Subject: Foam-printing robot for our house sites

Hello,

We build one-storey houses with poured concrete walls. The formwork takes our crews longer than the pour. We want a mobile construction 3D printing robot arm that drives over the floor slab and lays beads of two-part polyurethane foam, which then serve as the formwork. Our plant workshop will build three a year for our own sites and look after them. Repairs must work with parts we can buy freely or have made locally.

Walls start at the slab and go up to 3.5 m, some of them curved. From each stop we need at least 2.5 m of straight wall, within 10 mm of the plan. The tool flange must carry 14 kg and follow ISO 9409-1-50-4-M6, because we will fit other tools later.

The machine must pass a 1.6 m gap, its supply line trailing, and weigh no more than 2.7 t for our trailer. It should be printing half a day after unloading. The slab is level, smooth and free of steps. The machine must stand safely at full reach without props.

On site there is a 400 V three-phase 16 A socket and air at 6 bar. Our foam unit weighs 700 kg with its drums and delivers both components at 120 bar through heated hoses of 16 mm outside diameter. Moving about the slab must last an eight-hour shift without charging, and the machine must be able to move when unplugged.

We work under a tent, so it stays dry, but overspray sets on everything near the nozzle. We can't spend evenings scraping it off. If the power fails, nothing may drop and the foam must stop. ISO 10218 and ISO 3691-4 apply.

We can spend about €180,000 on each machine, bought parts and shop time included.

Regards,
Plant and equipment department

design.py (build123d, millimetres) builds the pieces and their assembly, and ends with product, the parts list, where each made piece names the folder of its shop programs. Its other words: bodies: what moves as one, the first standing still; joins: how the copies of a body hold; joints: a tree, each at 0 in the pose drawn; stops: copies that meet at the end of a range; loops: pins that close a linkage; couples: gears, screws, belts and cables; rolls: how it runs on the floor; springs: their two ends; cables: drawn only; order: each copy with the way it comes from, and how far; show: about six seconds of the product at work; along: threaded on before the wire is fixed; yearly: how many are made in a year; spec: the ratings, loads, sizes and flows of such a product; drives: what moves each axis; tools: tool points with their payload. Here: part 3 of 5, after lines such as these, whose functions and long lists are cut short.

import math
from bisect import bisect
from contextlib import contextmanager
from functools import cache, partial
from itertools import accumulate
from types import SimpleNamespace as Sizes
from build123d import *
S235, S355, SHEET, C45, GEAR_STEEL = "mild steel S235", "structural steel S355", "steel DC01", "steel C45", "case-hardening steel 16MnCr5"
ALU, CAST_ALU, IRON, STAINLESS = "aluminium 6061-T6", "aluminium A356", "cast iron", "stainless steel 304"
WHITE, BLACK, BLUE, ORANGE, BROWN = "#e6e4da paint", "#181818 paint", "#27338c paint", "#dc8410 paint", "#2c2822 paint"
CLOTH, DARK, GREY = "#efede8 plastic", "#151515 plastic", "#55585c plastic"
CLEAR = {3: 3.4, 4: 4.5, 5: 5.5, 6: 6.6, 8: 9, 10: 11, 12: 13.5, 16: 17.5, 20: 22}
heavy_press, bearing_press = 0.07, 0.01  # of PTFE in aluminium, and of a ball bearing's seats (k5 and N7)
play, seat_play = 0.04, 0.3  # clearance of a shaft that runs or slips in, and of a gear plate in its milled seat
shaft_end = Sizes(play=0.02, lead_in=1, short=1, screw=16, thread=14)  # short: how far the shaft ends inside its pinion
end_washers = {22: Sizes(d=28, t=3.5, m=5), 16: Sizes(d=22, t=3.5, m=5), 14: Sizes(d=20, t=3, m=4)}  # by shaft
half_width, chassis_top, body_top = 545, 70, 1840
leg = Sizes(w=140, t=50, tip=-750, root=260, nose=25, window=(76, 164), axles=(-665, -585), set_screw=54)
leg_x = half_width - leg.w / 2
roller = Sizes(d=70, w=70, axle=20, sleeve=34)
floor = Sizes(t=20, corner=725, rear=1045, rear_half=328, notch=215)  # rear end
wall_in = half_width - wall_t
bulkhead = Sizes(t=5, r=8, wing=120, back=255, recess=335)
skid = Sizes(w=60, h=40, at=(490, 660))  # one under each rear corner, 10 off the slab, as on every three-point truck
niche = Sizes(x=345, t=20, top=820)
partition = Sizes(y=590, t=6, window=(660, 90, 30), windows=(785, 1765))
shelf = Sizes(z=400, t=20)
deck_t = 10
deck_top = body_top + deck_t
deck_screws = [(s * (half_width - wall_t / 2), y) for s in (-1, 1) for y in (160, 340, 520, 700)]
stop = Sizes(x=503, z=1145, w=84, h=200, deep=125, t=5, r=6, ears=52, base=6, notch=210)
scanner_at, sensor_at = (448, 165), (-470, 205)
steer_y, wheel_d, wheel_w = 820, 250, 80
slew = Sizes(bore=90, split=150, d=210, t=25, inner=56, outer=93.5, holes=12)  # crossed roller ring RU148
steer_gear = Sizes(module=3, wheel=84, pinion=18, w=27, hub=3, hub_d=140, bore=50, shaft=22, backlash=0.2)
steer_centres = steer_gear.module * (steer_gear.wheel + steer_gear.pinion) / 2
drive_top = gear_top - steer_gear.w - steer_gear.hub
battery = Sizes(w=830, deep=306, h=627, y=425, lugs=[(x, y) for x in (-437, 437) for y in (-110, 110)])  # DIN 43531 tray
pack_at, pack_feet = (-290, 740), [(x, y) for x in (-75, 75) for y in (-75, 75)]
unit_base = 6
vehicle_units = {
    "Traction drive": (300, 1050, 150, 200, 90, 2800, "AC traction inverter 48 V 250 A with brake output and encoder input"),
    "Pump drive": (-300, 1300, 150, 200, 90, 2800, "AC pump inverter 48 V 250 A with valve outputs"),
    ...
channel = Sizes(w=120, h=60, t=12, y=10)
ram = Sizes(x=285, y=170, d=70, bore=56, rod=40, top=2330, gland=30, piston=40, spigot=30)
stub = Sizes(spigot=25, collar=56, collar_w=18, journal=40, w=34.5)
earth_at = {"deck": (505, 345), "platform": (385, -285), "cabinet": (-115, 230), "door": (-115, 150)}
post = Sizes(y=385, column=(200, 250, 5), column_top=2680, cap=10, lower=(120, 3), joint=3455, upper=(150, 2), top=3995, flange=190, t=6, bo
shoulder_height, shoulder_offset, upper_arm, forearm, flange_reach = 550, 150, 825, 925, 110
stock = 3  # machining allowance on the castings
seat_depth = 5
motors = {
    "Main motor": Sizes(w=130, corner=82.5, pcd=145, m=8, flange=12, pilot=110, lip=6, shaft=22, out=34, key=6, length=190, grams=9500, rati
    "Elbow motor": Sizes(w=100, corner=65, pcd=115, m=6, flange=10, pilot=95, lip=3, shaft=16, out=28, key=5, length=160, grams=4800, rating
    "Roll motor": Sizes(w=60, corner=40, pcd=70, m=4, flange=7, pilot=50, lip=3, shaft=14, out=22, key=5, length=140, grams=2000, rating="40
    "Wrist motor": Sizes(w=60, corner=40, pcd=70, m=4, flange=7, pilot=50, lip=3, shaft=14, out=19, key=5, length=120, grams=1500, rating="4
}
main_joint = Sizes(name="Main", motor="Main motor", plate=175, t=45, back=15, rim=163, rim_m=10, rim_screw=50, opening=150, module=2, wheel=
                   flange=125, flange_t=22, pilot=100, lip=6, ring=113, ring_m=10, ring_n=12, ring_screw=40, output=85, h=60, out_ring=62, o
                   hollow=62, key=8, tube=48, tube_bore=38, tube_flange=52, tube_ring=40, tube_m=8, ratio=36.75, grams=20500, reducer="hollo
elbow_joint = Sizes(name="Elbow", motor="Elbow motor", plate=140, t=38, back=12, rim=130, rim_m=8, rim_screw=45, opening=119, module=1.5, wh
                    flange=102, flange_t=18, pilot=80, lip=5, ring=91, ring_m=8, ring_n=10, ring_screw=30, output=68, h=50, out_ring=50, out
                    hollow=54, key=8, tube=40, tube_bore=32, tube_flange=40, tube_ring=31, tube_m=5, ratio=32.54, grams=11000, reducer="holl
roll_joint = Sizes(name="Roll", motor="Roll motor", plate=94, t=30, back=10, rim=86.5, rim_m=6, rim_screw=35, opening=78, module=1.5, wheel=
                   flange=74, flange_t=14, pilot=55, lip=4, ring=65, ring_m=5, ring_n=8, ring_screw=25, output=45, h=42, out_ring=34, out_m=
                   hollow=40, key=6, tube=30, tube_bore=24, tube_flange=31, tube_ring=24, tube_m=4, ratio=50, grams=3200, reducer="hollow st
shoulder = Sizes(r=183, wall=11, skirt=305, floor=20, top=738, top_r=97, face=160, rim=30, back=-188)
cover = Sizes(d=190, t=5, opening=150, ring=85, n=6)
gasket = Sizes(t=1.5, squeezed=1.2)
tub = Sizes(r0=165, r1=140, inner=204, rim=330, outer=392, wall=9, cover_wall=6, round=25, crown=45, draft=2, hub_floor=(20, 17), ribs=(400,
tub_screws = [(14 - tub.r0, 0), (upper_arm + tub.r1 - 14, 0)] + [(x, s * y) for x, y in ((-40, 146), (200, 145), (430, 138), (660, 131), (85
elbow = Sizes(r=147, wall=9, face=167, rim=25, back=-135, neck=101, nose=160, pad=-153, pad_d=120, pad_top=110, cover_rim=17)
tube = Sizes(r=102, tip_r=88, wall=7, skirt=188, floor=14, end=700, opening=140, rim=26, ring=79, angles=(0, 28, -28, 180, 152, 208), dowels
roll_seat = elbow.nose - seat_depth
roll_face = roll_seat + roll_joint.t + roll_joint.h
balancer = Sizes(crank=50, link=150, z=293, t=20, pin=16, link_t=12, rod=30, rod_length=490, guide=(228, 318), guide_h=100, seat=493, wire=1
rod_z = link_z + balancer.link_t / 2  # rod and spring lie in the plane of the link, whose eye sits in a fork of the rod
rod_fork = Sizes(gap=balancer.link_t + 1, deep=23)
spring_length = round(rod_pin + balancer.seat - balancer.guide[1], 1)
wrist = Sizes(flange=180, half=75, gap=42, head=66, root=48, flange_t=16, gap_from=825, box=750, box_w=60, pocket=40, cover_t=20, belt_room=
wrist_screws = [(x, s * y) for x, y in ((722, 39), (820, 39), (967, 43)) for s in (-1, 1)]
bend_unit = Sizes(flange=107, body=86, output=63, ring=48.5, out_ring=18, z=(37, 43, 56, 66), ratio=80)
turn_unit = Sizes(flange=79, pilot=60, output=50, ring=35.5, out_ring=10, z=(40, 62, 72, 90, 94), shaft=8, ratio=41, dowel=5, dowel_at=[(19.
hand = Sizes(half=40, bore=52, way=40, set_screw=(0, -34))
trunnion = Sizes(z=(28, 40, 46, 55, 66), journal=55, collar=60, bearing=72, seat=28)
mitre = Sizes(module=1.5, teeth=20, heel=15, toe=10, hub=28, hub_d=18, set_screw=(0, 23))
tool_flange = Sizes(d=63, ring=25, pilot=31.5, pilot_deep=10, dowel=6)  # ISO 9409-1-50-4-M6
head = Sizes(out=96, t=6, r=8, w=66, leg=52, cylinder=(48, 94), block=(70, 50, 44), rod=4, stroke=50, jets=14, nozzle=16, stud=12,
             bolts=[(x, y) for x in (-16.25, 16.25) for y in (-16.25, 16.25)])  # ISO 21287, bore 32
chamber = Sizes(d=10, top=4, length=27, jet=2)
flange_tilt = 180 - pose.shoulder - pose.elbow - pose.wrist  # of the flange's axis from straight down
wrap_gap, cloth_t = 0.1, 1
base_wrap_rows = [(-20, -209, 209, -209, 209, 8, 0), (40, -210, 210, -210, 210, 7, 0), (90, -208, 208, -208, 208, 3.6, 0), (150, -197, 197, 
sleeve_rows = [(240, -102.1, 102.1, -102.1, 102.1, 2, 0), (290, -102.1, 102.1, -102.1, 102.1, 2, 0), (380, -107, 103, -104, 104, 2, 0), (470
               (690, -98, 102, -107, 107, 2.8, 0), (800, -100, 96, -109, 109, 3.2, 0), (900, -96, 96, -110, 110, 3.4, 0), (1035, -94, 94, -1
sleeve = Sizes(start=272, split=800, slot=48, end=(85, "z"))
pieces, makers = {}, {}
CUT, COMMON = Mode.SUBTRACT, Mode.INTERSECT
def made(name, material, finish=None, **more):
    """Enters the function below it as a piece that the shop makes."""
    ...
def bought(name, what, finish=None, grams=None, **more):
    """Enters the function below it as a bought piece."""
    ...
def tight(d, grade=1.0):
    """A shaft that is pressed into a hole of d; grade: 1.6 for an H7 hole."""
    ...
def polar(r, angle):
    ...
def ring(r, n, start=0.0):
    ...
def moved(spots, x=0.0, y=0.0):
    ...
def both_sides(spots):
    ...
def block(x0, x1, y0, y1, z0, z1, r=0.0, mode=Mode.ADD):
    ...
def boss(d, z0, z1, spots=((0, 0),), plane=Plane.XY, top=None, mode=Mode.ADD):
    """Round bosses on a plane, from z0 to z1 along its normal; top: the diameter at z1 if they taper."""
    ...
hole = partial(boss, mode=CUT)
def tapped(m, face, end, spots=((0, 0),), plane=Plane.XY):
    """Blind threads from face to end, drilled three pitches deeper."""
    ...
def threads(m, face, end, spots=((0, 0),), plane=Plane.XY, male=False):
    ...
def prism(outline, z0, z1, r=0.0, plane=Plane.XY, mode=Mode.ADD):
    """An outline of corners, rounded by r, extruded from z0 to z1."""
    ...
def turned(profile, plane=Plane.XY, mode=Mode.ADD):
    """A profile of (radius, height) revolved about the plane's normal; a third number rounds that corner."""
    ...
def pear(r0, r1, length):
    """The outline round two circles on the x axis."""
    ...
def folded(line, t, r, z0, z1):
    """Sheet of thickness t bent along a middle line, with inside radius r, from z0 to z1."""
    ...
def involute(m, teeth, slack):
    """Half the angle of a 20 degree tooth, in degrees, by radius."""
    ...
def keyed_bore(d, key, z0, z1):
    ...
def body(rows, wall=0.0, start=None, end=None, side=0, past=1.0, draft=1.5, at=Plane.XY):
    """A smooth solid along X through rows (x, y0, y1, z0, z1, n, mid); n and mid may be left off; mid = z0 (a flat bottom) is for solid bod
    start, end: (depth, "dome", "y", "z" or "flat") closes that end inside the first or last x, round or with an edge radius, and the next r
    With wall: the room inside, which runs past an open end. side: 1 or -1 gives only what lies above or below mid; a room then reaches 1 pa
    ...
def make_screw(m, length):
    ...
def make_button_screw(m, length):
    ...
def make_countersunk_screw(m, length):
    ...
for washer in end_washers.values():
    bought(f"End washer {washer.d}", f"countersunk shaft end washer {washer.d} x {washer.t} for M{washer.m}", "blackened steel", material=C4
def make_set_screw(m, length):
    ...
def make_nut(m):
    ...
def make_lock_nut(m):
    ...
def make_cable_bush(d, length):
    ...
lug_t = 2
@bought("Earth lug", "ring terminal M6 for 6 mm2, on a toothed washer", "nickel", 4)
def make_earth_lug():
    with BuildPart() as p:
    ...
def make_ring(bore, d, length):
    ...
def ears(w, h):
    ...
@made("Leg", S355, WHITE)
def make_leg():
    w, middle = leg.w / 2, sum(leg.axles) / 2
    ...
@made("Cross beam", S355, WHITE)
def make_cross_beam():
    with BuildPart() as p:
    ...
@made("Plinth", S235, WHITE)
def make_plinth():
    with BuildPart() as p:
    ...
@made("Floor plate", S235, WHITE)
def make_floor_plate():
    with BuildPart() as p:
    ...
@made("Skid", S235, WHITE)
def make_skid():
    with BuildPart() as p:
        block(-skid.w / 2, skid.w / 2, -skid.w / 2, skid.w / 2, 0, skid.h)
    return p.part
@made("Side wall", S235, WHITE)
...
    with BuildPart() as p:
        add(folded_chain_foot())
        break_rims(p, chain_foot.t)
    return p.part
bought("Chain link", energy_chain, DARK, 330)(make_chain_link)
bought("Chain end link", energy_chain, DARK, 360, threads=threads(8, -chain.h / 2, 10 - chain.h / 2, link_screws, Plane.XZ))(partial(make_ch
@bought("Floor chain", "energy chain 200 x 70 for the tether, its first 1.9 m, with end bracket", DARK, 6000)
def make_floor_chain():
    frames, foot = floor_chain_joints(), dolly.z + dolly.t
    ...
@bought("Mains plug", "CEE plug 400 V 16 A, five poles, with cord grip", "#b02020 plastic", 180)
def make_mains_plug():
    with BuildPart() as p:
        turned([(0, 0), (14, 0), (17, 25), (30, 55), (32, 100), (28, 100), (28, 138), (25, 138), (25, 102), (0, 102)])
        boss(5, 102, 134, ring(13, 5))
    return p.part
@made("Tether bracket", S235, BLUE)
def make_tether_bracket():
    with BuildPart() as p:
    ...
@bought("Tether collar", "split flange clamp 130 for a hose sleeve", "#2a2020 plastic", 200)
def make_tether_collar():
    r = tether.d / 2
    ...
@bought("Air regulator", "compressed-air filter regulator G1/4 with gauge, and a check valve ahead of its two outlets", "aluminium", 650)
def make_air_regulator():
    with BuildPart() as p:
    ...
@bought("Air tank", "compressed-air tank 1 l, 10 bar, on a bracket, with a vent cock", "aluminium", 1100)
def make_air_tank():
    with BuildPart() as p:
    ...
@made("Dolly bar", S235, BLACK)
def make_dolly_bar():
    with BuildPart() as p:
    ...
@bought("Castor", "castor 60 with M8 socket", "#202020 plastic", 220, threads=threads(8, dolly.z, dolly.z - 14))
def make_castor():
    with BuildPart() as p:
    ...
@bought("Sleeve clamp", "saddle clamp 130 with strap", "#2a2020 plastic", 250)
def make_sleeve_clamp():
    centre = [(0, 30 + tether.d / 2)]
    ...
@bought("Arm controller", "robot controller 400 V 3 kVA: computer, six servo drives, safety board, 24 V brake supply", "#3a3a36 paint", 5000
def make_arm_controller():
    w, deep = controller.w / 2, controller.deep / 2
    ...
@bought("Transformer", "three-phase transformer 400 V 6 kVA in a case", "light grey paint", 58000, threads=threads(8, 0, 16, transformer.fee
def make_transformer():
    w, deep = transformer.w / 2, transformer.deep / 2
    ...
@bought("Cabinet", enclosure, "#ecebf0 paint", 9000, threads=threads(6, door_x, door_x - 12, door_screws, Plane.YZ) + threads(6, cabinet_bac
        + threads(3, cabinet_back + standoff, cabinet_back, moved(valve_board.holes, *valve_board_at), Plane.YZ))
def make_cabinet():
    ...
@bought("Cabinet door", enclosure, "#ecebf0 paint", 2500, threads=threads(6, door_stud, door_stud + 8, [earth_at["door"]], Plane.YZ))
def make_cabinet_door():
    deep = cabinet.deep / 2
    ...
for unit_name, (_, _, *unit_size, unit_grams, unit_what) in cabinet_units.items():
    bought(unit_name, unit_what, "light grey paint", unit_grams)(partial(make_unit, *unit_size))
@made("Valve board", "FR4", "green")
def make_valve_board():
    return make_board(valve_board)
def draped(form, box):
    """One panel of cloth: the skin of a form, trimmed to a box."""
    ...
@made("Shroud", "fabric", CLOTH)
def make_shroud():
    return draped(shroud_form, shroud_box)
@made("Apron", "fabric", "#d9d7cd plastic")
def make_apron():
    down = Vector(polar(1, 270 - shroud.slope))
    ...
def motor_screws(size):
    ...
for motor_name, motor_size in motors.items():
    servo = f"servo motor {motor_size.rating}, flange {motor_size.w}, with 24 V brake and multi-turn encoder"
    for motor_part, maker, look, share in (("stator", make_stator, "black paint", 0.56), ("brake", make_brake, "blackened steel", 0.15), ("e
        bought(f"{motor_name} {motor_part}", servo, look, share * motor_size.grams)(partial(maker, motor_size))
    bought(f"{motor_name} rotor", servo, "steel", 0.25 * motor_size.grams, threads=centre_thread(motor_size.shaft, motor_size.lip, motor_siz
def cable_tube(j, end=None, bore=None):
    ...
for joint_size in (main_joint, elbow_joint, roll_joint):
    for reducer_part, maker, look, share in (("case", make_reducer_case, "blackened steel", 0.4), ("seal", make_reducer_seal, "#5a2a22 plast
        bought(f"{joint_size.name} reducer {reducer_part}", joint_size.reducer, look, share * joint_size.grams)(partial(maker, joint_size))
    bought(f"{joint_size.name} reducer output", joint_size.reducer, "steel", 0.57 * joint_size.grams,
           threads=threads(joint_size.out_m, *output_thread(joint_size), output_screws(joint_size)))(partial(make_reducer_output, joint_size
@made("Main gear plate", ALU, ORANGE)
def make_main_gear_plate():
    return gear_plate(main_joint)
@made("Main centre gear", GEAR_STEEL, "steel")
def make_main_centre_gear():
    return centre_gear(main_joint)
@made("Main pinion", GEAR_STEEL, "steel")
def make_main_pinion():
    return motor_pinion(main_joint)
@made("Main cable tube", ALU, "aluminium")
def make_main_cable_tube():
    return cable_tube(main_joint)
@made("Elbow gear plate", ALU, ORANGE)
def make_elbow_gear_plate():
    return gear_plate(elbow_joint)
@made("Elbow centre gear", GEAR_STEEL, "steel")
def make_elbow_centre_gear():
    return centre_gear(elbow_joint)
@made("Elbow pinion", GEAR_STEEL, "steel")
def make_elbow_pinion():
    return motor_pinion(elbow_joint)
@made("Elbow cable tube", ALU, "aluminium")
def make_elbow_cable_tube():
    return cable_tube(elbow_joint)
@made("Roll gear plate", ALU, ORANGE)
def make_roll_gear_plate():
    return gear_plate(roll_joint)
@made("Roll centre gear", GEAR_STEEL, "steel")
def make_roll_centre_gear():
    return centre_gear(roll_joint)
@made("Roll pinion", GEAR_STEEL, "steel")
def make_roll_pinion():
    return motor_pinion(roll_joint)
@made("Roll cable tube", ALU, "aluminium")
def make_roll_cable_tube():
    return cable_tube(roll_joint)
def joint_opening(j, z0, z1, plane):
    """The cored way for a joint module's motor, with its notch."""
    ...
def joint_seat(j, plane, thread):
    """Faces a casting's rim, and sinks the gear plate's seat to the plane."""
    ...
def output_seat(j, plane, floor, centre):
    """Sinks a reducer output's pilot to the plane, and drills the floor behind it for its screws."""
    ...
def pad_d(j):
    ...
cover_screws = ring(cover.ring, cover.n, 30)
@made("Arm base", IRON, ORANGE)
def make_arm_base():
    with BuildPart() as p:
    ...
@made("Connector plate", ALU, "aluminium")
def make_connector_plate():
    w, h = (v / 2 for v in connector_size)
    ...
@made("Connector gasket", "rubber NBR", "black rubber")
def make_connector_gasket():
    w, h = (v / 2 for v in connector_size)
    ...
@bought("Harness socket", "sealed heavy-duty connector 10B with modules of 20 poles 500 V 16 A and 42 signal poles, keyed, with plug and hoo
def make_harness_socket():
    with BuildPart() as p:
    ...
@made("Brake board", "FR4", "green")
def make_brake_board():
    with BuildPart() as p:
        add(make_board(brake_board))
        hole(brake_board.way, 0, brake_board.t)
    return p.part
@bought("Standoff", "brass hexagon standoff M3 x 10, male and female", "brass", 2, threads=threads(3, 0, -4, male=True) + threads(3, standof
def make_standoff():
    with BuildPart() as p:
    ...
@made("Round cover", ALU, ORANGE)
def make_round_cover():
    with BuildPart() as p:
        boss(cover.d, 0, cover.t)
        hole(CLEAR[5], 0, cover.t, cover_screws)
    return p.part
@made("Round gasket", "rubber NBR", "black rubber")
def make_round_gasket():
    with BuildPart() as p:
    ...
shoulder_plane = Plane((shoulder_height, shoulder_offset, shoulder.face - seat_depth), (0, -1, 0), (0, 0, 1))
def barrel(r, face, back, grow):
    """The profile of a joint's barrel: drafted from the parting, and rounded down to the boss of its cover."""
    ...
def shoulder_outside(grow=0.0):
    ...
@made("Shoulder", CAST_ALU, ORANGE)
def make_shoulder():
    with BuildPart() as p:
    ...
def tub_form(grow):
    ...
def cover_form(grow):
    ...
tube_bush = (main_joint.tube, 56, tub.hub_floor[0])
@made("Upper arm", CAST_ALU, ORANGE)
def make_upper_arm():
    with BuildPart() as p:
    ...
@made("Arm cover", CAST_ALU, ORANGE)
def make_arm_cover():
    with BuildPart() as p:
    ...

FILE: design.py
@made("Arm gasket", "rubber NBR", "black rubber")
def make_arm_gasket():
    with BuildPart() as p:
        extrude(pear(tub.r0, tub.r1, upper_arm), gasket.t, dir=(0, 0, 1))
        extrude(pear(tub.r0 - tub.wall, tub.r1 - tub.wall, upper_arm), gasket.t, dir=(0, 0, 1), mode=CUT)
        boss(24, 0, gasket.t, tub_screws)
        hole(CLEAR[6], 0, gasket.t, tub_screws)
    return p.part


elbow_plane = Plane((0, 0, elbow.face - seat_depth), (-1, 0, 0), (0, 0, 1))
roll_plane = Plane((roll_seat, 0, 0), (0, 0, -1), (1, 0, 0))
elbow_cover = Plane((0, 0, elbow.back), (1, 0, 0), (0, 0, -1))


def neck(grow, end):
    return [(0, 20), (118 + grow, 20), (elbow.neck + grow, 128, 60), (elbow.neck + grow, end), (0, end)]


@cache
def elbow_outside(grow=0.0):
    with BuildPart() as p:
        turned(barrel(elbow.r, elbow.face + stock, elbow.back, grow))
        turned(neck(grow, elbow.nose + stock + grow), Plane.YZ)
        boss(elbow.pad_d + 2 * grow, -120, elbow.pad - stock - grow, plane=Plane.YZ, top=elbow.pad_top + 2 * grow)  # the pad that it stands on in the mill
    return p.part


def elbow_room():
    rim = elbow.face - elbow.rim
    with BuildPart() as p:
        turned(barrel(elbow.r, rim + elbow.wall, elbow.back, -elbow.wall))
        hole(2 * elbow.r, 0, -elbow.cover_rim, plane=elbow_cover)
        turned(neck(-elbow.wall, elbow.nose - 21), Plane.YZ)
        hole(2 * elbow.neck, elbow.nose - 21, elbow.nose, plane=Plane.YZ)
        joint_opening(elbow_joint, -elbow.rim, seat_depth + stock, elbow_plane)
        joint_opening(roll_joint, -25, seat_depth + stock, roll_plane)
        boss(cover.opening, -30, 0, plane=elbow_cover)
        boss(elbow.pad_d - 2 * elbow.wall, -120, elbow.pad + elbow.wall - 1, plane=Plane.YZ, top=elbow.pad_top - 2 * elbow.wall)  # cores out the pad
    return p.part


@made("Elbow", CAST_ALU, ORANGE)
def make_elbow():
    with BuildPart() as p:
        add(elbow_outside())
        add(elbow_room(), mode=CUT)
        joint_seat(elbow_joint, elbow_plane, elbow.rim - seat_depth)
        joint_seat(roll_joint, roll_plane, 21 - seat_depth)
        hole(140, elbow.pad, elbow.pad - 10, plane=Plane.YZ)
        tapped(5, 0, -10, cover_screws, elbow_cover)
    return p.part


wrist_bolts, wrist_dowels = [polar(tube.ring, a) for a in tube.angles], [polar(tube.ring, a) for a in tube.dowels]
dowel_slot = Sizes(w=6 + play, run=2, deep=11)  # one dowel places the wrist; the other only clocks it, in a slot that points at the first


def forearm_outside():
    with BuildPart() as p:
        turned([(0, tube.skirt - stock), (tube.r, tube.skirt - stock), (tube.r, 330, 500), (tube.tip_r, 560, 500), (tube.tip_r, tube.end + stock), (0, tube.end + stock)], Plane.YZ)
    return p.part


def forearm_room():
    a, b, top, pad = tube.r - tube.wall, tube.tip_r - tube.wall, roll_face + tube.floor, pad_d(roll_joint) / 2
    with BuildPart() as p:
        turned([(0, tube.skirt - stock), (a - 2, tube.skirt - stock), (a - 2, roll_face - seat_depth, 6), (20, roll_face - seat_depth), (20, top), (pad, top), (pad + 10, top - 7), (a, top - 7, 6), (a, 330, 500), (b, 560, 500),
                (b, tube.end - tube.rim - 20), (tube.opening / 2, tube.end - tube.rim), (tube.opening / 2, tube.end + stock), (0, tube.end + stock)], Plane.YZ)
    return p.part


@made("Forearm", CAST_ALU, ORANGE)
def make_forearm():
    with BuildPart() as p:
        add(forearm_outside())
        add(forearm_room(), mode=CUT)
        block(tube.skirt, tube.end, -200, 200, -200, 200, mode=COMMON)
        output_seat(roll_joint, Plane.YZ.offset(roll_face), tube.floor, 40)
        tapped(6, tube.end, tube.end - 16, wrist_bolts, Plane.YZ)
        hole(6, tube.end, tube.end - 10, wrist_dowels, Plane.YZ)
    return p.part


# ---------------------------------------------------------------- balancer
crank_seat = balancer.z - shoulder_plane.origin.Z
crank_key, crank_bore, crank_radii = (10, 28), 32, (38, 20)
key_z = crank_seat + balancer.t - 2 - crank_key[1] / 2


@made("Crank tube", C45, "blackened steel")
def make_crank_tube():
    with BuildPart() as p:
        add(cable_tube(main_joint, crank_seat + balancer.t, crank_bore))  # flush with the crank: the link swings over it
        with BuildSketch(Plane.XZ.offset(-main_joint.tube / 2)), Locations((0, key_z)):
            SlotOverall(crank_key[1], crank_key[0], rotation=90)
        extrude(amount=5, mode=CUT)
    return p.part


@bought("Crank key", "parallel key DIN 6885 A 10 x 8 x 28", "steel", 16)
def make_crank_key():
    with BuildPart() as p:
        with BuildSketch():
            SlotOverall(crank_key[1] - 0.02, crank_key[0] - 0.02)
        extrude(amount=8)
    return p.part


@made("Crank", C45, "blackened steel")
def make_crank():
    with BuildPart() as p:
        extrude(pear(*crank_radii, balancer.crank), balancer.t)
        keyed_bore(main_joint.tube, crank_key[0], 0, balancer.t)
        hole(balancer.pin, 0, balancer.t, [(balancer.crank, 0)])
        hole(8, -crank_radii[0], -20, [(0, balancer.t / 2)], Plane.YZ)
    return p.part


@made("Balancer link", C45, "blackened steel")
def make_balancer_link():
    with BuildPart() as p:
        block(0, balancer.link, -9, 9, 0, balancer.link_t)
        boss(34, 0, balancer.link_t, [(0, 0), (balancer.link, 0)])
        fillet([e for e in p.edges().filter_by(Axis.Z) if abs(abs(e.center().Y) - 9) < 0.01], 12)
        hole(bushes["Link bush"][1], 0, balancer.link_t, [(0, 0), (balancer.link, 0)])
    return p.part


@made("Balancer pin", GEAR_STEEL, "steel")
def make_balancer_pin():
    r, free = tight(balancer.pin) / 2, balancer.link_t + 1.5
    with BuildPart() as p:
        turned([(0, -balancer.t), (r - 0.8, -balancer.t), (r, 0.8 - balancer.t), (r, free - 0.5), (r + 0.5, free), (12, free), (12, free + 3.5), (11.5, free + 4), (0, free + 4)])
    return p.part


def drilled_spring_rod():
    end = balancer.rod_length - 20
    with BuildPart() as p:
        boss(balancer.rod, -20, end, plane=Plane.YZ)
        hole(balancer.pin, -balancer.rod, balancer.rod)
        tapped(12, end, end - 24, plane=Plane.YZ)
    return p.part


@made("Spring rod", C45, "steel")
def make_spring_rod():
    with BuildPart() as p:
        add(drilled_spring_rod())
        with BuildSketch(Plane.XZ), Locations((-20, 0)):
            SlotOverall(2 * (20 + rod_fork.deep), rod_fork.gap)
        extrude(amount=balancer.rod, both=True, mode=CUT)
    return p.part


@made("Rod guide", ALU, "aluminium")
def make_rod_guide():
    top = tub.pad + balancer.guide_h
    with BuildPart() as p:
        block(*balancer.guide, -52, 52, tub.pad, top)
        hole(bushes["Rod bush"][1], *balancer.guide, [(0, rod_z)], Plane.YZ)
        hole(CLEAR[10], tub.pad, top, tub.pads)
        hole(17, tub.rim - 12, top, tub.pads)
    return p.part


seat_length = 95


@made("Spring seat", ALU, "aluminium")
def make_spring_seat():
    bottom, r = balancer.rod_length - 20 - balancer.seat, balancer.rod / 2 + 0.25
    with BuildPart() as p:
        turned([(r, -seat_length), (22, -seat_length), (24, 2 - seat_length), (24, 0), (balancer.outer / 2, 0), (balancer.outer / 2, 12), (CLEAR[12] / 2, 12), (CLEAR[12] / 2, bottom), (r, bottom)])
    return p.part


@made("Balancer spring", "spring steel", "#203a70 paint")
def make_balancer_spring():
    return make_ring(balancer.outer - 2 * balancer.wire, balancer.outer, spring_length)


bushes = {"Tube bush": tube_bush, "Link bush": (balancer.pin, 20, balancer.link_t), "Rod bush": (balancer.rod, 38, 40)}
bush_play = {"Tube bush": 0.06, "Link bush": 0.1, "Rod bush": 0.06}  # of the bore as sold; it closes when the bush is pressed in
for bush_name, (bush_bore, bush_d, bush_length) in bushes.items():
    bought(bush_name, f"greased bush of CuSn8, {bush_bore} x {bush_d} x {bush_length}", "bronze", material="phosphor bronze")(partial(make_ring, bush_bore + bush_play[bush_name], tight(bush_d, 1.6), bush_length))


# ---------------------------------------------------------------- wrist
box_screws = [(wrist.box + x, y) for x in (-15, 15) for y in (-24, 24)]  # in slots: they tension the belt, and a key passes beside it
box_slots = ((9.5, 6), (CLEAR[5], wrist.half - wrist.box_w - 0.5))  # width and depth, for head and shank
bearing_seat_end = trunnion.z[3] + 2
bend_screws, bend_output_screws = ring(bend_unit.ring, 8, 22.5), ring(bend_unit.out_ring, 6)
turn_screws, turn_output_screws = ring(turn_unit.ring, 6, 30), ring(turn_unit.out_ring, 4, 45)


def cheek_outline(start):
    """The wrist seen along axis 5, from start to its round end."""
    with BuildSketch() as s:
        with Locations(((start + forearm) / 2, 0)):
            Rectangle(forearm - start, 2 * wrist.root)
        with Locations((forearm, 0)):
            Circle(wrist.head)
        fillet([v for v in s.vertices() if abs(abs(v.Y) - wrist.root) < 0.01 and v.X > start + 1], 40)
    return s.sketch


def fork_outline():
    top = tube.end + wrist.flange_t
    with BuildSketch() as s:
        add(cheek_outline(top))
        with Locations((top - wrist.flange_t / 2, 0)):
            Rectangle(wrist.flange_t, wrist.flange + 1)
        fillet([v for v in s.vertices() if abs(abs(v.Y) - wrist.root) < 0.01 and abs(v.X - top) < 0.01], 10)
    return s.sketch


@made("Wrist fork", ALU, ORANGE)
def make_wrist_fork():
    top, axis, h, z = tube.end + wrist.flange_t, [(forearm, 0)], wrist.half, bend_unit.z
    with BuildPart() as p:
        extrude(fork_outline(), h, both=True)
        turned([(wrist.flange / 2, tube.end), (wrist.flange, tube.end), (wrist.flange, top + 10), (wrist.flange / 2, top + 10)], Plane.YZ, CUT)
        prism([(wrist.gap_from, -wrist.gap), (1100, -wrist.gap), (1100, wrist.gap), (wrist.gap_from, wrist.gap)], -100, 100, 12, Plane.XZ, CUT)
        deep = wrist.box_w + 1
        prism([(-wrist.pocket, -deep), (wrist.pocket, -deep), (wrist.pocket, deep), (-wrist.pocket, deep)], tube.end, wrist.box + wrist.box_w / 2 + 2, 9.5, Plane.YZ, CUT)
        hole(bend_unit.body, 0, h, axis)
        hole(bend_unit.flange + 1, z[2], h, axis)
        tapped(4, z[2], z[2] - 9, moved(bend_screws, forearm))
        hole(trunnion.bearing - 2 * bearing_press, 0, -h, axis)  # no shoulder: the reducer's own bearing locates the wrist
        hole(trunnion.bearing + 1, -bearing_seat_end, -h, axis)
        hole(wrist.hub_way, -h, h, [(wrist.box, 0)])
        for s in (-1, 1):
            for wide, deep in box_slots:
                with BuildSketch(Plane.XY.offset(s * h)), Locations(box_screws):
                    SlotCenterToCenter(wrist.take_up, wide)
                extrude(amount=-s * deep, mode=CUT)
            tapped(4, s * h, s * (h - 8), wrist_screws)
        hole(CLEAR[6], tube.end, top, wrist_bolts, Plane.YZ)
        hole(6, tube.end, top, wrist_dowels[:1], Plane.YZ)
        with BuildSketch(Plane.YZ.offset(tube.end)), Locations(wrist_dowels[1]):
            SlotCenterToCenter(dowel_slot.run, dowel_slot.w, rotation=tube.dowels[1])
        extrude(amount=dowel_slot.deep, mode=CUT)
    return p.part


@made("Belt cover", ALU, ORANGE)
def make_belt_cover():
    with BuildPart() as p:
        extrude(cheek_outline(tube.end + 8), wrist.cover_t)
        fillet([e for e in p.edges().filter_by(Axis.Z) if e.center().X < tube.end + 9], 8)
        with BuildSketch(), Locations(((wrist.box + forearm) / 2, 0)):
            SlotCenterToCenter(forearm - wrist.box, wrist.belt_room)
        extrude(amount=wrist.cover_t - 4, mode=CUT)
        hole(CLEAR[4], 0, wrist.cover_t, wrist_screws)
        hole(8, wrist.cover_t - wrist.counterbore, wrist.cover_t, wrist_screws)
    return p.part


@made("Belt gasket", "rubber NBR", "black rubber")
def make_belt_gasket():
    with BuildPart() as p:
        extrude(make_belt_cover().faces().sort_by(Axis.Z)[0], gasket.t, dir=(0, 0, 1))
    return p.part


def d_shaft(d, z0, z1, mode=Mode.ADD):
    """A shaft or bore with a flat on +x."""
    add(Solid.make_cylinder(d / 2, abs(z1 - z0), Plane((0, 0, min(z0, z1)))) - Solid.make_box(d, d, 400, Plane((d / 2 - 1, -d / 2, -200))), mode=mode)


angle_gearbox = "right-angle bevel gearbox 60, 1:1, hollow output"
angle_input = Plane.YZ.offset(-wrist.box_w / 2)
angle_screws = moved(box_screws, -wrist.box)
wrist_motor = motors["Wrist motor"]


@bought("Angle gearbox", angle_gearbox, "aluminium", 620, threads=threads(5, wrist.box_w / 2, wrist.box_w / 2 - 9, angle_screws) + threads(4, 0, 10, motor_screws(wrist_motor), angle_input))
def make_angle_gearbox():
    w = wrist.box_w / 2
    with BuildPart() as p:
        block(-w, w, -w, w, -w, w)
        hole(20.1, -w + 6, w)
        hole(26.1, 12, 18)
        hole(wrist_motor.pilot, 0, wrist_motor.lip, plane=angle_input)
        hole(22.1, 0, w, plane=angle_input)
        hole(5, w, w - 9, angle_screws)
        hole(4, 0, 10, motor_screws(wrist_motor), angle_input)
    return p.part


@bought("Angle gearbox input", angle_gearbox, "steel")
def make_angle_gearbox_input():
    with BuildPart() as p:
        boss(22, wrist_motor.lip + 0.2, wrist_motor.out + 0.5)
        keyed_bore(wrist_motor.shaft, wrist_motor.key, 0, wrist_motor.out)
    return p.part


@bought("Angle gearbox output", angle_gearbox, "steel", 130)
def make_angle_gearbox_output():
    w = wrist.box_w / 2
    with BuildPart() as p:
        boss(20, 6.1 - w, w)
        boss(26, 12.1, 17.9)
        d_shaft(wrist.shaft, 0, w, CUT)
    return p.part


plug_length = wrist.belt_z + wrist.belt_w + 1 - (wrist.box_w / 2 + 1)


@made("Plug shaft", C45, "steel")
def make_plug_shaft():
    with BuildPart() as p:
        d_shaft(tight(wrist.shaft), 0, plug_length)
    return p.part


pulley_r = wrist.teeth * wrist.pitch / math.tau - 0.57


@bought("Pulley", "timing pulley HTD 5M, 24 teeth, 9 wide, with two flanges", "aluminium", 40)
def make_pulley():
    with BuildPart() as p:
        boss(2 * pulley_r, 0, wrist.belt_w)
        hole(3.2, 0, wrist.belt_w, ring(pulley_r - 0.6, wrist.teeth))
        for z in (-1, wrist.belt_w):
            boss(2 * pulley_r + 5, z, z + 1)
        boss(17, -12, -1)
        d_shaft(wrist.shaft, -12, wrist.belt_w + 1, CUT)
    return p.part


@bought("Belt", "timing belt HTD 470-5M-9", "black rubber", 18, material="rubber CR")
def make_belt():
    span = forearm - wrist.box
    with BuildPart() as p:
        with BuildSketch(Plane.XY.offset(0.5)), Locations((span / 2, 0)):
            SlotCenterToCenter(span, 2 * pulley_r + 3.5)
            SlotCenterToCenter(span, 2 * pulley_r, mode=CUT)
        extrude(amount=wrist.belt_w - 1)
    return p.part


bend_reducer = f"flat strain wave reducer unit, flange {bend_unit.flange}, 65 Nm, {bend_unit.ratio}:1, with crossed roller bearing"


@bought("Bend reducer case", bend_reducer, "blackened steel", 750)
def make_bend_reducer_case():
    z, r, b = bend_unit.z, bend_unit.output / 2 + 0.1, (bend_unit.body - play) / 2
    with BuildPart() as p:
        turned([(r, z[1]), (b, z[1]), (b, z[2]), (bend_unit.flange / 2, z[2]), (bend_unit.flange / 2, z[3]), (10.1, z[3]), (10.1, 60.2), (r, 60.2), (r, 53), (r + 3, 50), (r, 47)])
        hole(CLEAR[4], z[2], z[3], bend_screws)
    return p.part


@bought("Bend reducer output", bend_reducer, "steel", 480, threads=threads(5, bend_unit.z[0], bend_unit.z[0] + 11, bend_output_screws))
def make_bend_reducer_output():
    z, r = bend_unit.z, (bend_unit.output - play) / 2
    with BuildPart() as p:
        turned([(0, z[0]), (r, z[0]), (r, 47), (r + 3, 50), (r, 53), (r, 60), (22.1, 60), (22.1, 52), (0, 52)])
        hole(5, z[0], z[0] + 11, bend_output_screws)
    return p.part


@bought("Wave generator", bend_reducer, "steel", 130)
def make_wave_generator():
    with BuildPart() as p:
        boss(44, 52.2, 60)
        boss(20, 60, bend_unit.z[3])
        d_shaft(tight(wrist.shaft), bend_unit.z[3], wrist.belt_z + wrist.belt_w + 1)
    return p.part


hand_floor = 28


@made("Wrist body", ALU, ORANGE)
def make_wrist_body():
    h, z = hand.half, turn_unit.z
    with BuildPart() as p:
        boss(2 * h, -h, h)
        block(0, z[1], -h, h, -h, h)
        hole(hand.bore, -h, hand_floor)
        hole(bend_unit.output, bend_unit.z[0], h)
        hole(CLEAR[5], hand_floor, h, bend_output_screws)
        hole(turn_unit.pilot, z[0], z[1], plane=Plane.YZ)
        hole(hand.way, 12, z[0], plane=Plane.YZ)
        hole(5, 0, h, [hand.set_screw], Plane.XZ)  # for the set screw that holds the trunnion
        tapped(4, z[1], z[1] - 9, turn_screws, Plane.YZ)
    return p.part


@made("Trunnion", C45, "steel")
def make_trunnion():
    z, a, b, c, s = trunnion.z, (hand.bore - play) / 2, (trunnion.journal + bearing_press) / 2, trunnion.collar / 2, (trunnion.seat - bearing_press) / 2
    with BuildPart() as p:
        turned([(s, z[0]), (a - 0.6, z[0]), (a, z[0] + 0.6), (a, z[1]), (b - 0.5, z[1]), (b, z[1] + 0.5), (b, z[3]), (c, z[3]), (c, z[4]), (s, z[4]), (s, z[4] - 8), (s - 1.5, z[4] - 8), (s - 1.5, z[0] + 8), (s, z[0] + 8)])
    return p.part


def make_bearing_ring(bore, d, w, outside):
    """One ring of a ball bearing; the balls' room goes with the outer one."""
    split = bore + 0.32 * (d - bore)
    with BuildPart() as p:
        if outside:
            turned([(split / 2 + 0.05, 0.3), (0.42 * d + 0.08 * bore, 0.3), (0.42 * d + 0.08 * bore, 0), (d / 2, 0), (d / 2, w), (0.42 * d + 0.08 * bore, w), (0.42 * d + 0.08 * bore, w - 0.3), (split / 2 + 0.05, w - 0.3)])
        else:
            turned([(bore / 2, 0), (split / 2, 0), (split / 2, w), (bore / 2, w)])
    return p.part


for bearing_name, what, bearing_size in (("Fork bearing", "ball bearing 61811-2RS", (trunnion.journal, trunnion.bearing, 9)), ("Mitre bearing", "BEARING 6001", (wrist.shaft, trunnion.seat, 8))):
    bought(f"{bearing_name} inner", what, "steel")(partial(make_bearing_ring, *bearing_size, False))
    bought(f"{bearing_name} outer", what, "steel")(partial(make_bearing_ring, *bearing_size, True))


def mitre_teeth():
    """Straight bevel teeth at 45 degrees, their apex at the origin and the first on +x."""
    m, pitch = mitre.module, mitre.module * mitre.teeth / 2
    half, back = involute(m, mitre.teeth * math.sqrt(2), 0.3), pitch * math.sqrt(2)
    heel = []
    for c in (360 * k / mitre.teeth for k in range(mitre.teeth)):
        flank = [(h, math.sqrt(2) * half(back + h)) for h in (-1.2 * m, 0, 0.85 * m)]
        for h, a in [(h, -a) for h, a in flank] + flank[::-1]:
            heel.append(Vector(*polar(mitre.heel * (pitch + h / math.sqrt(2)) / (pitch - h / math.sqrt(2)), c + a), mitre.heel))
    add(Solid.make_loft([Wire.make_polygon([v * f for v in heel]) for f in (mitre.toe / mitre.heel, 1)], ruled=True))


@bought("Mitre shaft", "mitre gear on its shaft, module 1.5, 20 teeth", "steel", 85)
def make_mitre_shaft():
    with BuildPart() as p:
        mitre_teeth()
        boss(17, mitre.heel, trunnion.z[0])
        boss(wrist.shaft + bearing_press, trunnion.z[0], trunnion.z[4])
        d_shaft(wrist.shaft + bearing_press, trunnion.z[4], wrist.belt_z + wrist.belt_w + 1)
    return p.part


turn_flat = turn_unit.shaft / 2 - 1


@bought("Mitre gear", "mitre gear, module 1.5, 20 teeth, bore 8, tapped M4 over its flat", "steel", 40, threads=threads(4, mitre.hub_d / 2, turn_flat, [mitre.set_screw], Plane.YZ))
def make_mitre_gear():
    with BuildPart() as p:
        mitre_teeth()
        boss(mitre.hub_d, mitre.heel, mitre.hub)
        d_shaft(turn_unit.shaft, mitre.heel, mitre.hub, CUT)
        hole(4, 0, mitre.hub_d, [mitre.set_screw], Plane.YZ)
    return p.part


turn_reducer = f"cycloidal reducer unit, flange {turn_unit.flange}, 36 Nm, {turn_unit.ratio}:1, with output bearing"


@bought("Turn reducer case", turn_reducer, "blackened steel", 620)
def make_turn_reducer_case():
    z, r, b = turn_unit.z, turn_unit.output / 2 + 0.1, (turn_unit.pilot - play) / 2
    with BuildPart() as p:
        turned([(7.05, z[0] + 0.5), (b, z[0] + 0.5), (b, z[1]), (turn_unit.flange / 2, z[1]), (turn_unit.flange / 2, z[2]), (31, z[2]), (31, z[3]), (r, z[3]), (r, 81), (r + 3, 78), (r, 75), (r, 52), (7.05, 52)])
        hole(CLEAR[4], z[1], z[2], turn_screws)
    return p.part


@bought("Turn reducer output", turn_reducer, "steel", 380, threads=threads(4, turn_unit.z[4], turn_unit.z[4] - 12, turn_output_screws))
def make_turn_reducer_output():
    z, r = turn_unit.z, (turn_unit.output - play) / 2
    with BuildPart() as p:
        turned([(12.1, 52.2), (r, 52.2), (r, 75), (r + 3, 78), (r, 81), (r, z[4]), (0, z[4]), (0, 66.2), (12.1, 66.2)])
        hole(4, z[4], z[4] - 12, turn_output_screws)
        hole(turn_unit.dowel, z[4], z[4] - 6, turn_unit.dowel_at)
    return p.part


@bought("Turn reducer input", turn_reducer, "steel", 70)
def make_turn_reducer_input():
    with BuildPart() as p:
        boss(24, 52.2, 66)
        boss(14, mitre.hub, 52.2)
        d_shaft(turn_unit.shaft - shaft_end.play, mitre.heel + 1, mitre.hub)
    return p.part


@bought("Diamond pin 5x12", "diamond locating pin 5 x 12, hardened, with a press-fit shank 7 long", "steel")
def make_diamond_pin():
    r, land = turn_unit.dowel / 2, 0.9  # its two lands look along the flange's rim: the pilot centres the flange, and the pin only clocks it
    with BuildPart() as p:
        boss(2 * r - play, -5, 0)
        prism([(land, r), (-land, r), (-0.75 * r, 0), (-land, -r), (land, -r), (0.75 * r, 0)], -5, 0, mode=COMMON)
        boss(tight(2 * r, 1.6), 0, 7)
    return p.part


flange_screws, flange_dowel = ring(tool_flange.ring, 4, 45), [(-tool_flange.ring, 0)]


@made("Tool flange", C45, "blackened steel")
def make_tool_flange():
    face, r, back, c = turn_unit.z[4], tool_flange.d / 2, turn_unit.z[4] - 3, tool_flange.pilot / 2
    with BuildPart() as p:
        turned([(0, face), (turn_unit.output / 2, face), (turn_unit.output / 2, back), (r, back), (r, flange_reach - 0.5), (r - 0.5, flange_reach), (c + 0.5, flange_reach), (c, flange_reach - 0.5),
                (c, flange_reach - tool_flange.pilot_deep), (0, flange_reach - tool_flange.pilot_deep)])
        hole(CLEAR[4], face, flange_reach, turn_output_screws)
        hole(turn_unit.dowel, face, face + 7, turn_unit.dowel_at)  # its pin carries the torque
        tapped(6, flange_reach, flange_reach - 10, flange_screws)
        hole(tool_flange.dowel, flange_reach, flange_reach - 8, flange_dowel)
    return p.part


# ---------------------------------------------------------------- foam head; the bracket is drawn with the flange's centre at its origin, x outward and y up
flange_normal, flange_up = Vector(polar(1, flange_tilt - 90)), Vector(polar(1, flange_tilt))
bracket_corner = flange_normal * head.t / 2 + flange_up * head.leg
bracket_line = [tuple(v)[:2] for v in (flange_normal * head.t / 2 - flange_up * 33, bracket_corner, Vector(head.out + 30, bracket_corner.Y))]
bracket_flange = Plane((0, 0, 0), -flange_up, flange_normal)
head_top = Plane((head.out, bracket_corner.Y - head.t / 2, 0), (1, 0, 0), (0, -1, 0))  # z runs down through cylinder, block and nozzle
block_top = head.cylinder[1]
block_end = block_top + head.block[2]
jet_z = block_top + head.jets


@made("Head bracket", "aluminium 5052-H32", "aluminium")
def make_head_bracket():
    with BuildPart() as p:
        folded(bracket_line, head.t, head.r, -head.w / 2, head.w / 2)
        hole(CLEAR[6], 0, head.t, flange_screws, bracket_flange)
        hole(tool_flange.dowel, 0, head.t, flange_dowel, bracket_flange)
        hole(CLEAR[6], 0, -head.t, head.bolts, head_top)
    return p.part


air_cylinder = "compact air cylinder ISO 21287, 32 x 50, with a spring-return 24 V valve and a ground control rod 4"
piston_z, chamber_end = 14, block_top + chamber.top + chamber.length
nozzle_seat, nozzle_tip = block_end + 3, block_end + head.nozzle


@bought("Head cylinder", air_cylinder, "#7a1c24 paint", 420, threads=threads(6, 0, 12, head.bolts) + threads(6, block_top, block_top - 13, head.bolts))
def make_head_cylinder():
    w = head.cylinder[0] / 2
    with BuildPart() as p:
        block(-w, w, -w, w, 0, block_top, 6)
        block(w, w + 24, -11, 11, 8, 52, 3)  # its solenoid valve: without current the rod shuts the jets
        hole(32, piston_z, piston_z + 12 + head.stroke)
        hole(head.rod + 0.05, piston_z, block_top)
        hole(6, 0, 12, head.bolts)
        hole(6, block_top, block_top - 13, head.bolts)
    return p.part


@bought("Control rod", air_cylinder, "stainless steel", 70)
def make_control_rod():
    with BuildPart() as p:
        boss(31.9, piston_z, piston_z + 12)
        boss(head.rod - 0.03, piston_z, nozzle_tip - head.stroke)
    return p.part


@made("Mixing block", ALU, "#3c3c38 paint")
def make_mixing_block():
    w, deep = head.block[0] / 2, head.block[1] / 2
    with BuildPart() as p:
        block(-w, w, -deep, deep, block_top, block_end, 5)
        hole(head.rod + 0.5, block_top, block_end)
        hole(chamber.d, block_top + chamber.top, block_end)
        hole(CLEAR[6], block_top, block_end, head.bolts)
        tapped(12, block_end, chamber_end - 2)
        for s, m in ((-1, 10), (1, 12)):
            tapped(m, s * w, s * (w - head.stud - 3), [(0, jet_z)], Plane.YZ)
        hole(chamber.jet + 1, -w, w, [(0, jet_z)], Plane.YZ)
    return p.part


@made("Mixing chamber", "PTFE", "white plastic")
def make_mixing_chamber():
    with BuildPart() as p:
        boss(chamber.d + heavy_press, 0, chamber.length)
        hole(head.rod, 0, chamber.length)
        hole(chamber.jet, -chamber.d, chamber.d, [(0, head.jets - chamber.top)], Plane.YZ)
    return p.part


nozzle_shank = nozzle_seat - chamber_end


@made("Nozzle", STAINLESS, "stainless steel", threads=threads(12, -3, -nozzle_shank, male=True))
def make_nozzle():
    """It bears on the chamber, not on its collar: a turn of it squeezes the PTFE onto the rod and the jets, and takes up their wear."""
    r, tip = head.rod / 2 + 0.1, nozzle_tip - nozzle_seat
    with BuildPart() as p:
        turned([(r, -nozzle_shank), (5, -nozzle_shank), (6, 1 - nozzle_shank), (6, 0), (10, 0), (10, 6), (3.5, tip), (r, tip)])
        for s in (-1, 1):
            block(-11, 11, *sorted((s * 8.5, s * 11)), 0, tip, mode=CUT)  # spanner flats
    return p.part


def make_inlet_valve(m, inlet_d):
    with BuildPart() as p:
        boss(m, -head.stud, 0)
        prism(ring(12.7, 6), 0, 12)
        boss(24, 12, 50)
        boss(inlet_d, 0, 34, [(0, 36)], Plane.XZ)
        hole(4, -head.stud, 38)
        hole(6, 0, 34, [(0, 36)], Plane.XZ)
    return p.part


for valve_name, valve_m, valve_inlet, valve_inlet_d in (("Polyol valve", 10, "JIC 6", 14.3), ("Isocyanate valve", 12, "JIC 5", 12.7)):  # unlike, so that the hoses can't be swapped
    bought(valve_name, f"stainless check valve with filter, orifice, {valve_inlet} swivel inlet and captive FKM face seal, M{valve_m}, 250 bar", "stainless steel", 150,
           threads=threads(valve_m, 0, -head.stud, male=True))(partial(make_inlet_valve, valve_m, valve_inlet_d))

# ---------------------------------------------------------------- wraps: each panel is a form and the box that it is trimmed to
def base_wrap_form(grow):
    return body(base_wrap_rows, wrap_gap - grow, past=0, draft=0, at=Plane.ZX)


def sleeve_form(grow):
    return body(sleeve_rows, wrap_gap - grow, end=sleeve.end, past=0, draft=0)


wrap_boxes = {
    "Base wrap": (base_wrap_form, (-140, 300, -300, 300, 2, 222)),
    "Shoulder wrap": (shoulder_outside, (308, 736, -300, 400, shoulder.back + 6, 0)),
    "Column wrap": (shoulder_outside, (308, 736, -300, -42, 0, 300)),
    "Skirt wrap": (shoulder_outside, (308, 358, -42, 300, 0, 300)),
    "Barrel wrap": (shoulder_outside, (358, 736, -42, 400, 0, shoulder.face - 10)),
    "Outer arm wrap": (cover_form, (-300, 1100, -300, 300, tub.rim, 500)),
    "Inner arm wrap": (tub_form, (-300, 1100, -300, 300, tub.inner + 6, tub.rim)),
    "Elbow wrap": (elbow_outside, (-300, 150, -300, 300, elbow.back + 6, 0)),
    "Elbow collar": (elbow_outside, (-300, 150, -300, 300, 0, elbow.face - 6)),
    "Forearm wrap": (sleeve_form, (sleeve.start, sleeve.split, -200, 200, 0, 200)),
    "Forearm back wrap": (sleeve_form, (sleeve.start, sleeve.split, -200, 200, -200, 0)),
    "Wrist wrap": (sleeve_form, (sleeve.split, 1100, -200, 200, sleeve.slot, 200)),
    "Wrist back wrap": (sleeve_form, (sleeve.split, 1100, -200, 200, -200, -sleeve.slot)),
}


@made("Base wrap", "fabric", CLOTH)
def make_base_wrap():
    return draped(*wrap_boxes["Base wrap"])


@made("Shoulder wrap", "fabric", CLOTH)
def make_shoulder_wrap():
    return draped(*wrap_boxes["Shoulder wrap"])


@made("Column wrap", "fabric", CLOTH)
def make_column_wrap():
    return draped(*wrap_boxes["Column wrap"])


@made("Skirt wrap", "fabric", CLOTH)
def make_skirt_wrap():
    return draped(*wrap_boxes["Skirt wrap"])


@made("Barrel wrap", "fabric", CLOTH)
def make_barrel_wrap():
    return draped(*wrap_boxes["Barrel wrap"])


@made("Outer arm wrap", "fabric", CLOTH)
def make_outer_arm_wrap():
    return draped(*wrap_boxes["Outer arm wrap"])


@made("Inner arm wrap", "fabric", CLOTH)
def make_inner_arm_wrap():
    return draped(*wrap_boxes["Inner arm wrap"])


@made("Elbow wrap", "fabric", CLOTH)
def make_elbow_wrap():
    return draped(*wrap_boxes["Elbow wrap"])


@made("Elbow collar", "fabric", CLOTH)
def make_elbow_collar():
    return draped(*wrap_boxes["Elbow collar"])


@made("Forearm wrap", "fabric", CLOTH)
def make_forearm_wrap():
    return draped(*wrap_boxes["Forearm wrap"])


@made("Forearm back wrap", "fabric", CLOTH)
def make_forearm_back_wrap():
    return draped(*wrap_boxes["Forearm back wrap"])


@made("Wrist wrap", "fabric", CLOTH)
def make_wrist_wrap():
    return draped(*wrap_boxes["Wrist wrap"])


@made("Wrist back wrap", "fabric", CLOTH)
def make_wrist_back_wrap():
    return draped(*wrap_boxes["Wrist back wrap"])


# ---------------------------------------------------------------- assembly, in the order in which it is built
places, bodies, joins, open_steps = {}, {"frame": []}, [], [[]]
joints, couples, drives, earth_points = [], [], [], {}
UP, DOWN, LEFT, RIGHT, AHEAD, BEHIND = (0, 0, 1), (0, 0, -1), (-1, 0, 0), (1, 0, 0), (0, -1, 0), (0, 1, 0)
FLIP = Rot(180, 0, 0)


def point(frame, *at):
    return [round(v, 3) for v in (frame * Pos(*at)).position]


def toward(frame, way=UP):
    return [round(v, 6) for v in (frame * Pos(*way)).position - frame.position]


def facing_front(y):
    return Location(Plane((0, y, 0), RIGHT, AHEAD))


def facing_back(y):
    return Location(Plane((0, y, 0), LEFT, BEHIND))


def facing_right(x):
    return Location(Plane((x, 0, 0), BEHIND, RIGHT))


def copy(piece, place, on):
    places.setdefault(piece, []).append(place)
    bodies.setdefault(on, []).append(name := f"{piece}-{len(places[piece])}")
    return name


def step(names, way, travel):
    open_steps[-1].append({"put": list(names), "from": list(way), "travel": travel})
    return names


def put(piece, place, on, way=UP, travel=150, **joined):
    """One copy, the way it comes from, and what it is joined to: weld=[...], press=[...]."""
    name = step([copy(piece, place, on)], way, travel)[0]
    joins.extend([name, other, kind] for kind, others in joined.items() for other in others)
    return name


def put_unit(parts, way=UP, travel=150):
    """The parts of one bought unit, each as (piece, place, body)."""
    return step([copy(*part) for part in parts], way, travel)


@contextmanager
def group(name, way, travel, before=None):
    """before: the moves that free it from its place, before it can leave along its way."""
    open_steps.append([])
    yield
    steps = open_steps.pop()
    open_steps[-1].append({"group": name, "steps": [{"put": steps[0]["put"]}, *steps[1:]]})
    if before:
        open_steps[-1].append({"put": [f"@{name}"], "path": [*before, [travel * v for v in way]]})
    else:
        step([f"@{name}"], way, travel)


def fasten(piece, what, maker, frame, spots, z, on, under, travel, clear=None):
    """clear: for a spot, the moves that take a backed-out fastener past what stands in line with it."""
    if piece not in pieces:
        bought(piece, what, "zinc steel")(maker)
    seats = [frame * Pos(x, y, z) * (FLIP if under else Location()) for x, y in spots]
    names, way = [copy(piece, at, on) for at in seats], toward(seats[0])
    if not clear:
        return step(names, way, travel)
    open_steps[-1].extend({"put": [name], "path": [[travel * v for v in way], *map(list, clear(*spot))]} for name, spot in zip(names, spots))
    return names


def screws(m, length, frame, spots, z, on, under=False, kind="Screw", clear=None):
    """Screws whose heads bear at z of the frame; under: they go in from below."""
    standard, maker = {"Screw": ("ISO4762", make_screw), "Button screw": ("ISO7380", make_button_screw), "Countersunk screw": ("ISO10642", make_countersunk_screw),
                       "Set screw": ("ISO4026", make_set_screw)}[kind]
    return fasten(f"{kind} M{m}x{length}", f"{standard} M{m}x{length}", partial(maker, m, length), frame, spots, z, on, under, length + 2, clear)


def nuts(m, frame, spots, z, on, under=False, travel=25, clear=None, kind="Nut"):
    standard, maker = {"Nut": ("ISO4032", make_nut), "Lock nut": ("ISO7040", make_lock_nut)}[kind]
    return fasten(f"{kind} M{m}", f"{standard} M{m}", partial(maker, m), frame, spots, z, on, under, travel, clear)


def end_screw(shaft, frame, on):
    """Clamps a pinion on a shaft of that diameter; the frame lies on the pinion's outer face."""
    size = end_washers[shaft]
    put(f"End washer {size.d}", frame, on, toward(frame), 10)
    screws(size.m, shaft_end.screw, frame, [(0, 0)], size.t, on, kind="Countersunk screw")


def cable_bushes(d, length, frame, spots, on, into):
    """Rubber bushes pushed into holes of d along the frame's z; a cable tie holds the cables in each."""
    if (piece := f"Cable bush {d}x{length}") not in pieces:
        bought(piece, f"split rubber cable bush {d} x {length} with cable tie", "black rubber", material="rubber EPDM")(partial(make_cable_bush, d, length))
    for spot in spots:
        put(piece, frame * Pos(*spot), on, toward(frame, DOWN), length + 10, press=[into])


def earth_point(name, frame, on):
    earth_points[name] = (on, frame)
    put("Earth lug", frame, on, toward(frame), 10)
    screws(6, 8, frame, [(0, 0)], lug_t, on)


def put_gasket(piece, frame, on):
    """A gasket on a face; gives the place of the cover, whose screws squeeze it by a fifth."""
    put(piece, frame * Pos(0, 0, (gasket.squeezed - gasket.t) / 2), on, toward(frame), 20)
    return frame * Pos(0, 0, gasket.squeezed)


def outward(x, y):
    return [(2 * x, 2 * y, 0)]


def dowels(d, length, frame, spots, z, on, into):
    names = fasten(f"Dowel {d}x{length}", f"ISO2338 {d}x{length}", partial(make_ring, 0, d, length), frame, spots, z, on, False, length + 2)
    joins.extend([name, into, "press"] for name in names)


def hinge(name, on, moves, frame, limits=None, **more):
    joints.append({"name": name, "type": "hinge", "on": on, "moves": moves, "at": point(frame, 0, 0, 0), "axis": toward(frame), **({"range": limits} if limits else {}), **more})


def follow(follower, driver, between, ratio=None, **more):
    couples.append({"follows": follower, "drive": driver, "between": between, **({"ratio": ratio} if ratio else {}), **more})


def drive(joint, by, rated, peak, speed, brake=True, **more):
    drives.append({"joint": joint, "by": by, "rated": rated, "peak": peak, "speed": speed, "brake": brake, **more})


def about(limit, angle):
    return [-limit - angle, limit - angle]


WORLD, SIDES = Location(), (-1, 1)

# Every screw and plain nut goes in with medium thread-locker, and those of the reducers are grade 12.9; neither is listed
# Chassis weldment: MIG fillet welds throughout.
beam = put("Cross beam", Pos(0, 0, chassis_top - leg.t), "frame")
legs = [put("Leg", Pos(s * leg_x, 0, chassis_top - leg.t), "frame", (s, 0, 0), weld=[beam]) for s in SIDES]
floor_plate = put("Floor plate", Pos(0, 0, chassis_top - floor.t), "frame", BEHIND, weld=[beam, *legs])
for s in SIDES:
    put("Skid", Pos(s * skid.at[0], skid.at[1], chassis_top - floor.t - skid.h), "frame", (s, 0, 0), weld=[floor_plate])
put("Plinth", Pos(0, 0, chassis_top), "frame", weld=[beam])
front_wall = put("Bulkhead", WORLD, "frame", weld=[beam, *legs])
walls = [put("Side wall", facing_right(x), "frame", weld=[on, floor_plate, front_wall]) for x, on in zip((-half_width, wall_in), legs)]
rear_wall = put("Partition", facing_front(partition.y + partition.t), "frame", BEHIND, 200, weld=[floor_plate, *walls])
put("Drive shelf", Pos(0, 0, shelf.z), "frame", BEHIND, 200, weld=[rear_wall, *walls])
for cheek_x, cap_x, wall in ((-niche.x - niche.t, -wall_in, walls[0]), (niche.x, niche.x, walls[1])):
    cheek = put("Niche cheek", facing_right(cheek_x), "frame", AHEAD, weld=[beam, front_wall])
    put("Niche cap", Pos(cap_x, 0, niche.top - niche.t), "frame", weld=[cheek, wall, front_wall])
cable_bushes(40, bulkhead.t, facing_back(bulkhead.back), both_sides([(ram.x, 780)]), "frame", front_wall)
cable_bushes(20, bulkhead.t, facing_front(bulkhead.wing + bulkhead.t), both_sides([(stop.x, stop.z)]) + [sensor_at, scanner_at], "frame", front_wall)
for z in partition.windows:
    put("Edge trim", facing_front(partition.y + partition.t) * Pos(0, z), "frame", BEHIND, 20, press=[rear_wall])

wheels = []
for k, (s, y) in enumerate((s, y) for s in SIDES for y in leg.axles):
    axle, name = facing_right(s * leg_x) * Pos(y, roller.d / 2), f"load roller {k + 1}"
    wheels.append([name, put_unit([("Load roller", axle, name), ("Roller sleeve", axle, "frame")], UP, 90)[0]])
    put("Roller axle", axle * (FLIP if s < 0 else WORLD), "frame", (s, 0, 0), leg.w + 5)
    screws(8, 20, WORLD, [(s * leg_x + leg.set_screw, y)], roller.d / 2 + (roller.axle - play) / 2 + 20, "frame", kind="Set screw")
    hinge(name, "frame", name, axle)

# Steered wheel drive.
STEER = Pos(0, steer_y, 0)
with group("wheel drive", BEHIND, 420):
    axle = facing_right(0) * Pos(steer_y, wheel_d / 2)
    traction = put_unit([("Wheel drive", STEER, "steering"), ("Drive wheel", axle, "drive wheel")])
    ring_gear = put("Steering gear", STEER * Pos(0, 0, drive_top), "steering")
    put_unit([("Slewing ring outer", STEER * Pos(0, 0, shelf.z - slew.t), "frame"), ("Slewing ring inner", STEER * Pos(0, 0, shelf.z - slew.t), "steering")])
screws(8, 70, STEER, drive_screws, shelf.z - 1, "steering")
screws(8, 35, STEER, slew_screws, shelf.z + shelf.t, "frame")
STEER_MOTOR, pinion_turn = Pos(steer_centres, steer_y, shelf.z + shelf.t), Rot(0, 0, 180 / steer_gear.pinion)
with group("steering motor", UP, 150):
    steering = put_unit([("Steering motor", STEER_MOTOR, "frame"), ("Steering shaft", STEER_MOTOR * pinion_turn, "steering pinion")])
    STEER_PINION = Pos(steer_centres, steer_y, drive_top) * pinion_turn
    steer_pinion = put("Steering pinion", STEER_PINION, "steering pinion", DOWN, 40)
    end_screw(steer_gear.shaft, STEER_PINION * FLIP, "steering pinion")
screws(8, 25, STEER_MOTOR, steer_motor_screws, 10, "frame")
hinge("steering", "frame", "steering", STEER, [-90, 90])
hinge("steering pinion", "frame", "steering pinion", STEER_MOTOR)
hinge("travel", "steering", "drive wheel", axle)
follow("steering pinion", "steering", [steer_pinion, ring_gear], -steer_gear.wheel / steer_gear.pinion)
drive("steering", steering, 230, 450, 60)
drive("travel", traction, 280, 500, 185)
wheels.append(["travel", traction[1]])

# Supply, pump and controls.
put("Battery", Pos(0, battery.y, chassis_top), "frame", LEFT, 1020)
screws(10, 25, Pos(0, battery.y, chassis_top), battery.lugs, 10, "frame")
PACK = Pos(*pack_at, shelf.z + shelf.t)
put("Power pack", PACK, "frame", BEHIND, 350)
screws(8, 25, PACK, pack_feet, 8, "frame")
unit_frames = {name: facing_back(partition.y + partition.t) * Pos(-x, z) for name, (x, z, *_) in vehicle_units.items()}
for name, frame in unit_frames.items():
    put(name, frame, "frame", BEHIND)
    screws(6, 12, frame, ears(*vehicle_units[name][2:4]), unit_base, "frame")

# Deck with the navigation post.
with group("deck", UP, 100):
    below = deck = put("Deck", Pos(0, 0, body_top), "frame")
    for name, z in (("Post column", deck_top), ("Column cap", post.column_top), ("Lower post", post.column_top + post.cap), ("Post flange", post.joint - post.t)):
        below = put(name, Pos(0, post.y, z), "frame", weld=[below])
    cable_bushes(60, deck_t, Pos(0, 0, body_top), deck_ways, "frame", deck)
screws(6, 20, WORLD, deck_screws, deck_top, "frame")
earth_point("deck", Pos(*earth_at["deck"], deck_top) * Rot(0, 0, 45), "frame")
with group("upper post", UP, 100):
    below = put("Post flange", Pos(0, post.y, post.joint), "frame")
    for name, z in (("Upper post", post.joint + post.t), ("Post flange", post.top - post.t)):
        below = put(name, Pos(0, post.y, z), "frame", weld=[below])
POST, post_screws = Pos(0, post.y, 0), ring(post.bolts, 4, 45)
screws(6, 20, POST, post_screws, post.joint + post.t, "frame", clear=outward)
nuts(6, POST, post_screws, post.joint - post.t, "frame", True, clear=outward)
put("Navigation laser", Pos(0, post.y, post.top), "frame")
screws(6, 16, POST, post_screws, post.top - post.t, "frame", True, clear=outward)


def mast_rollers(x, heights, on, plate, s):
    """Stubs welded into a plate whose outer face is at x; notes the places of their rollers in waiting, for fit_rollers."""
    frames = [Location(Plane((s * x, channel.y, z), BEHIND, (s, 0, 0))) for z in heights]
    for frame in frames:
        waiting.append((frame, on, put("Roller stub", frame, on, (s, 0, 0), 30, weld=[plate])))


def fit_rollers():
    while waiting:
        frame, on, name = waiting.pop()
        put("Mast roller", frame * Pos(0, 0, stub.collar_w), on, toward(frame), 45, press=[name])


waiting = []
MIRROR = {1: WORLD, -1: Rot(0, 180, 0)}
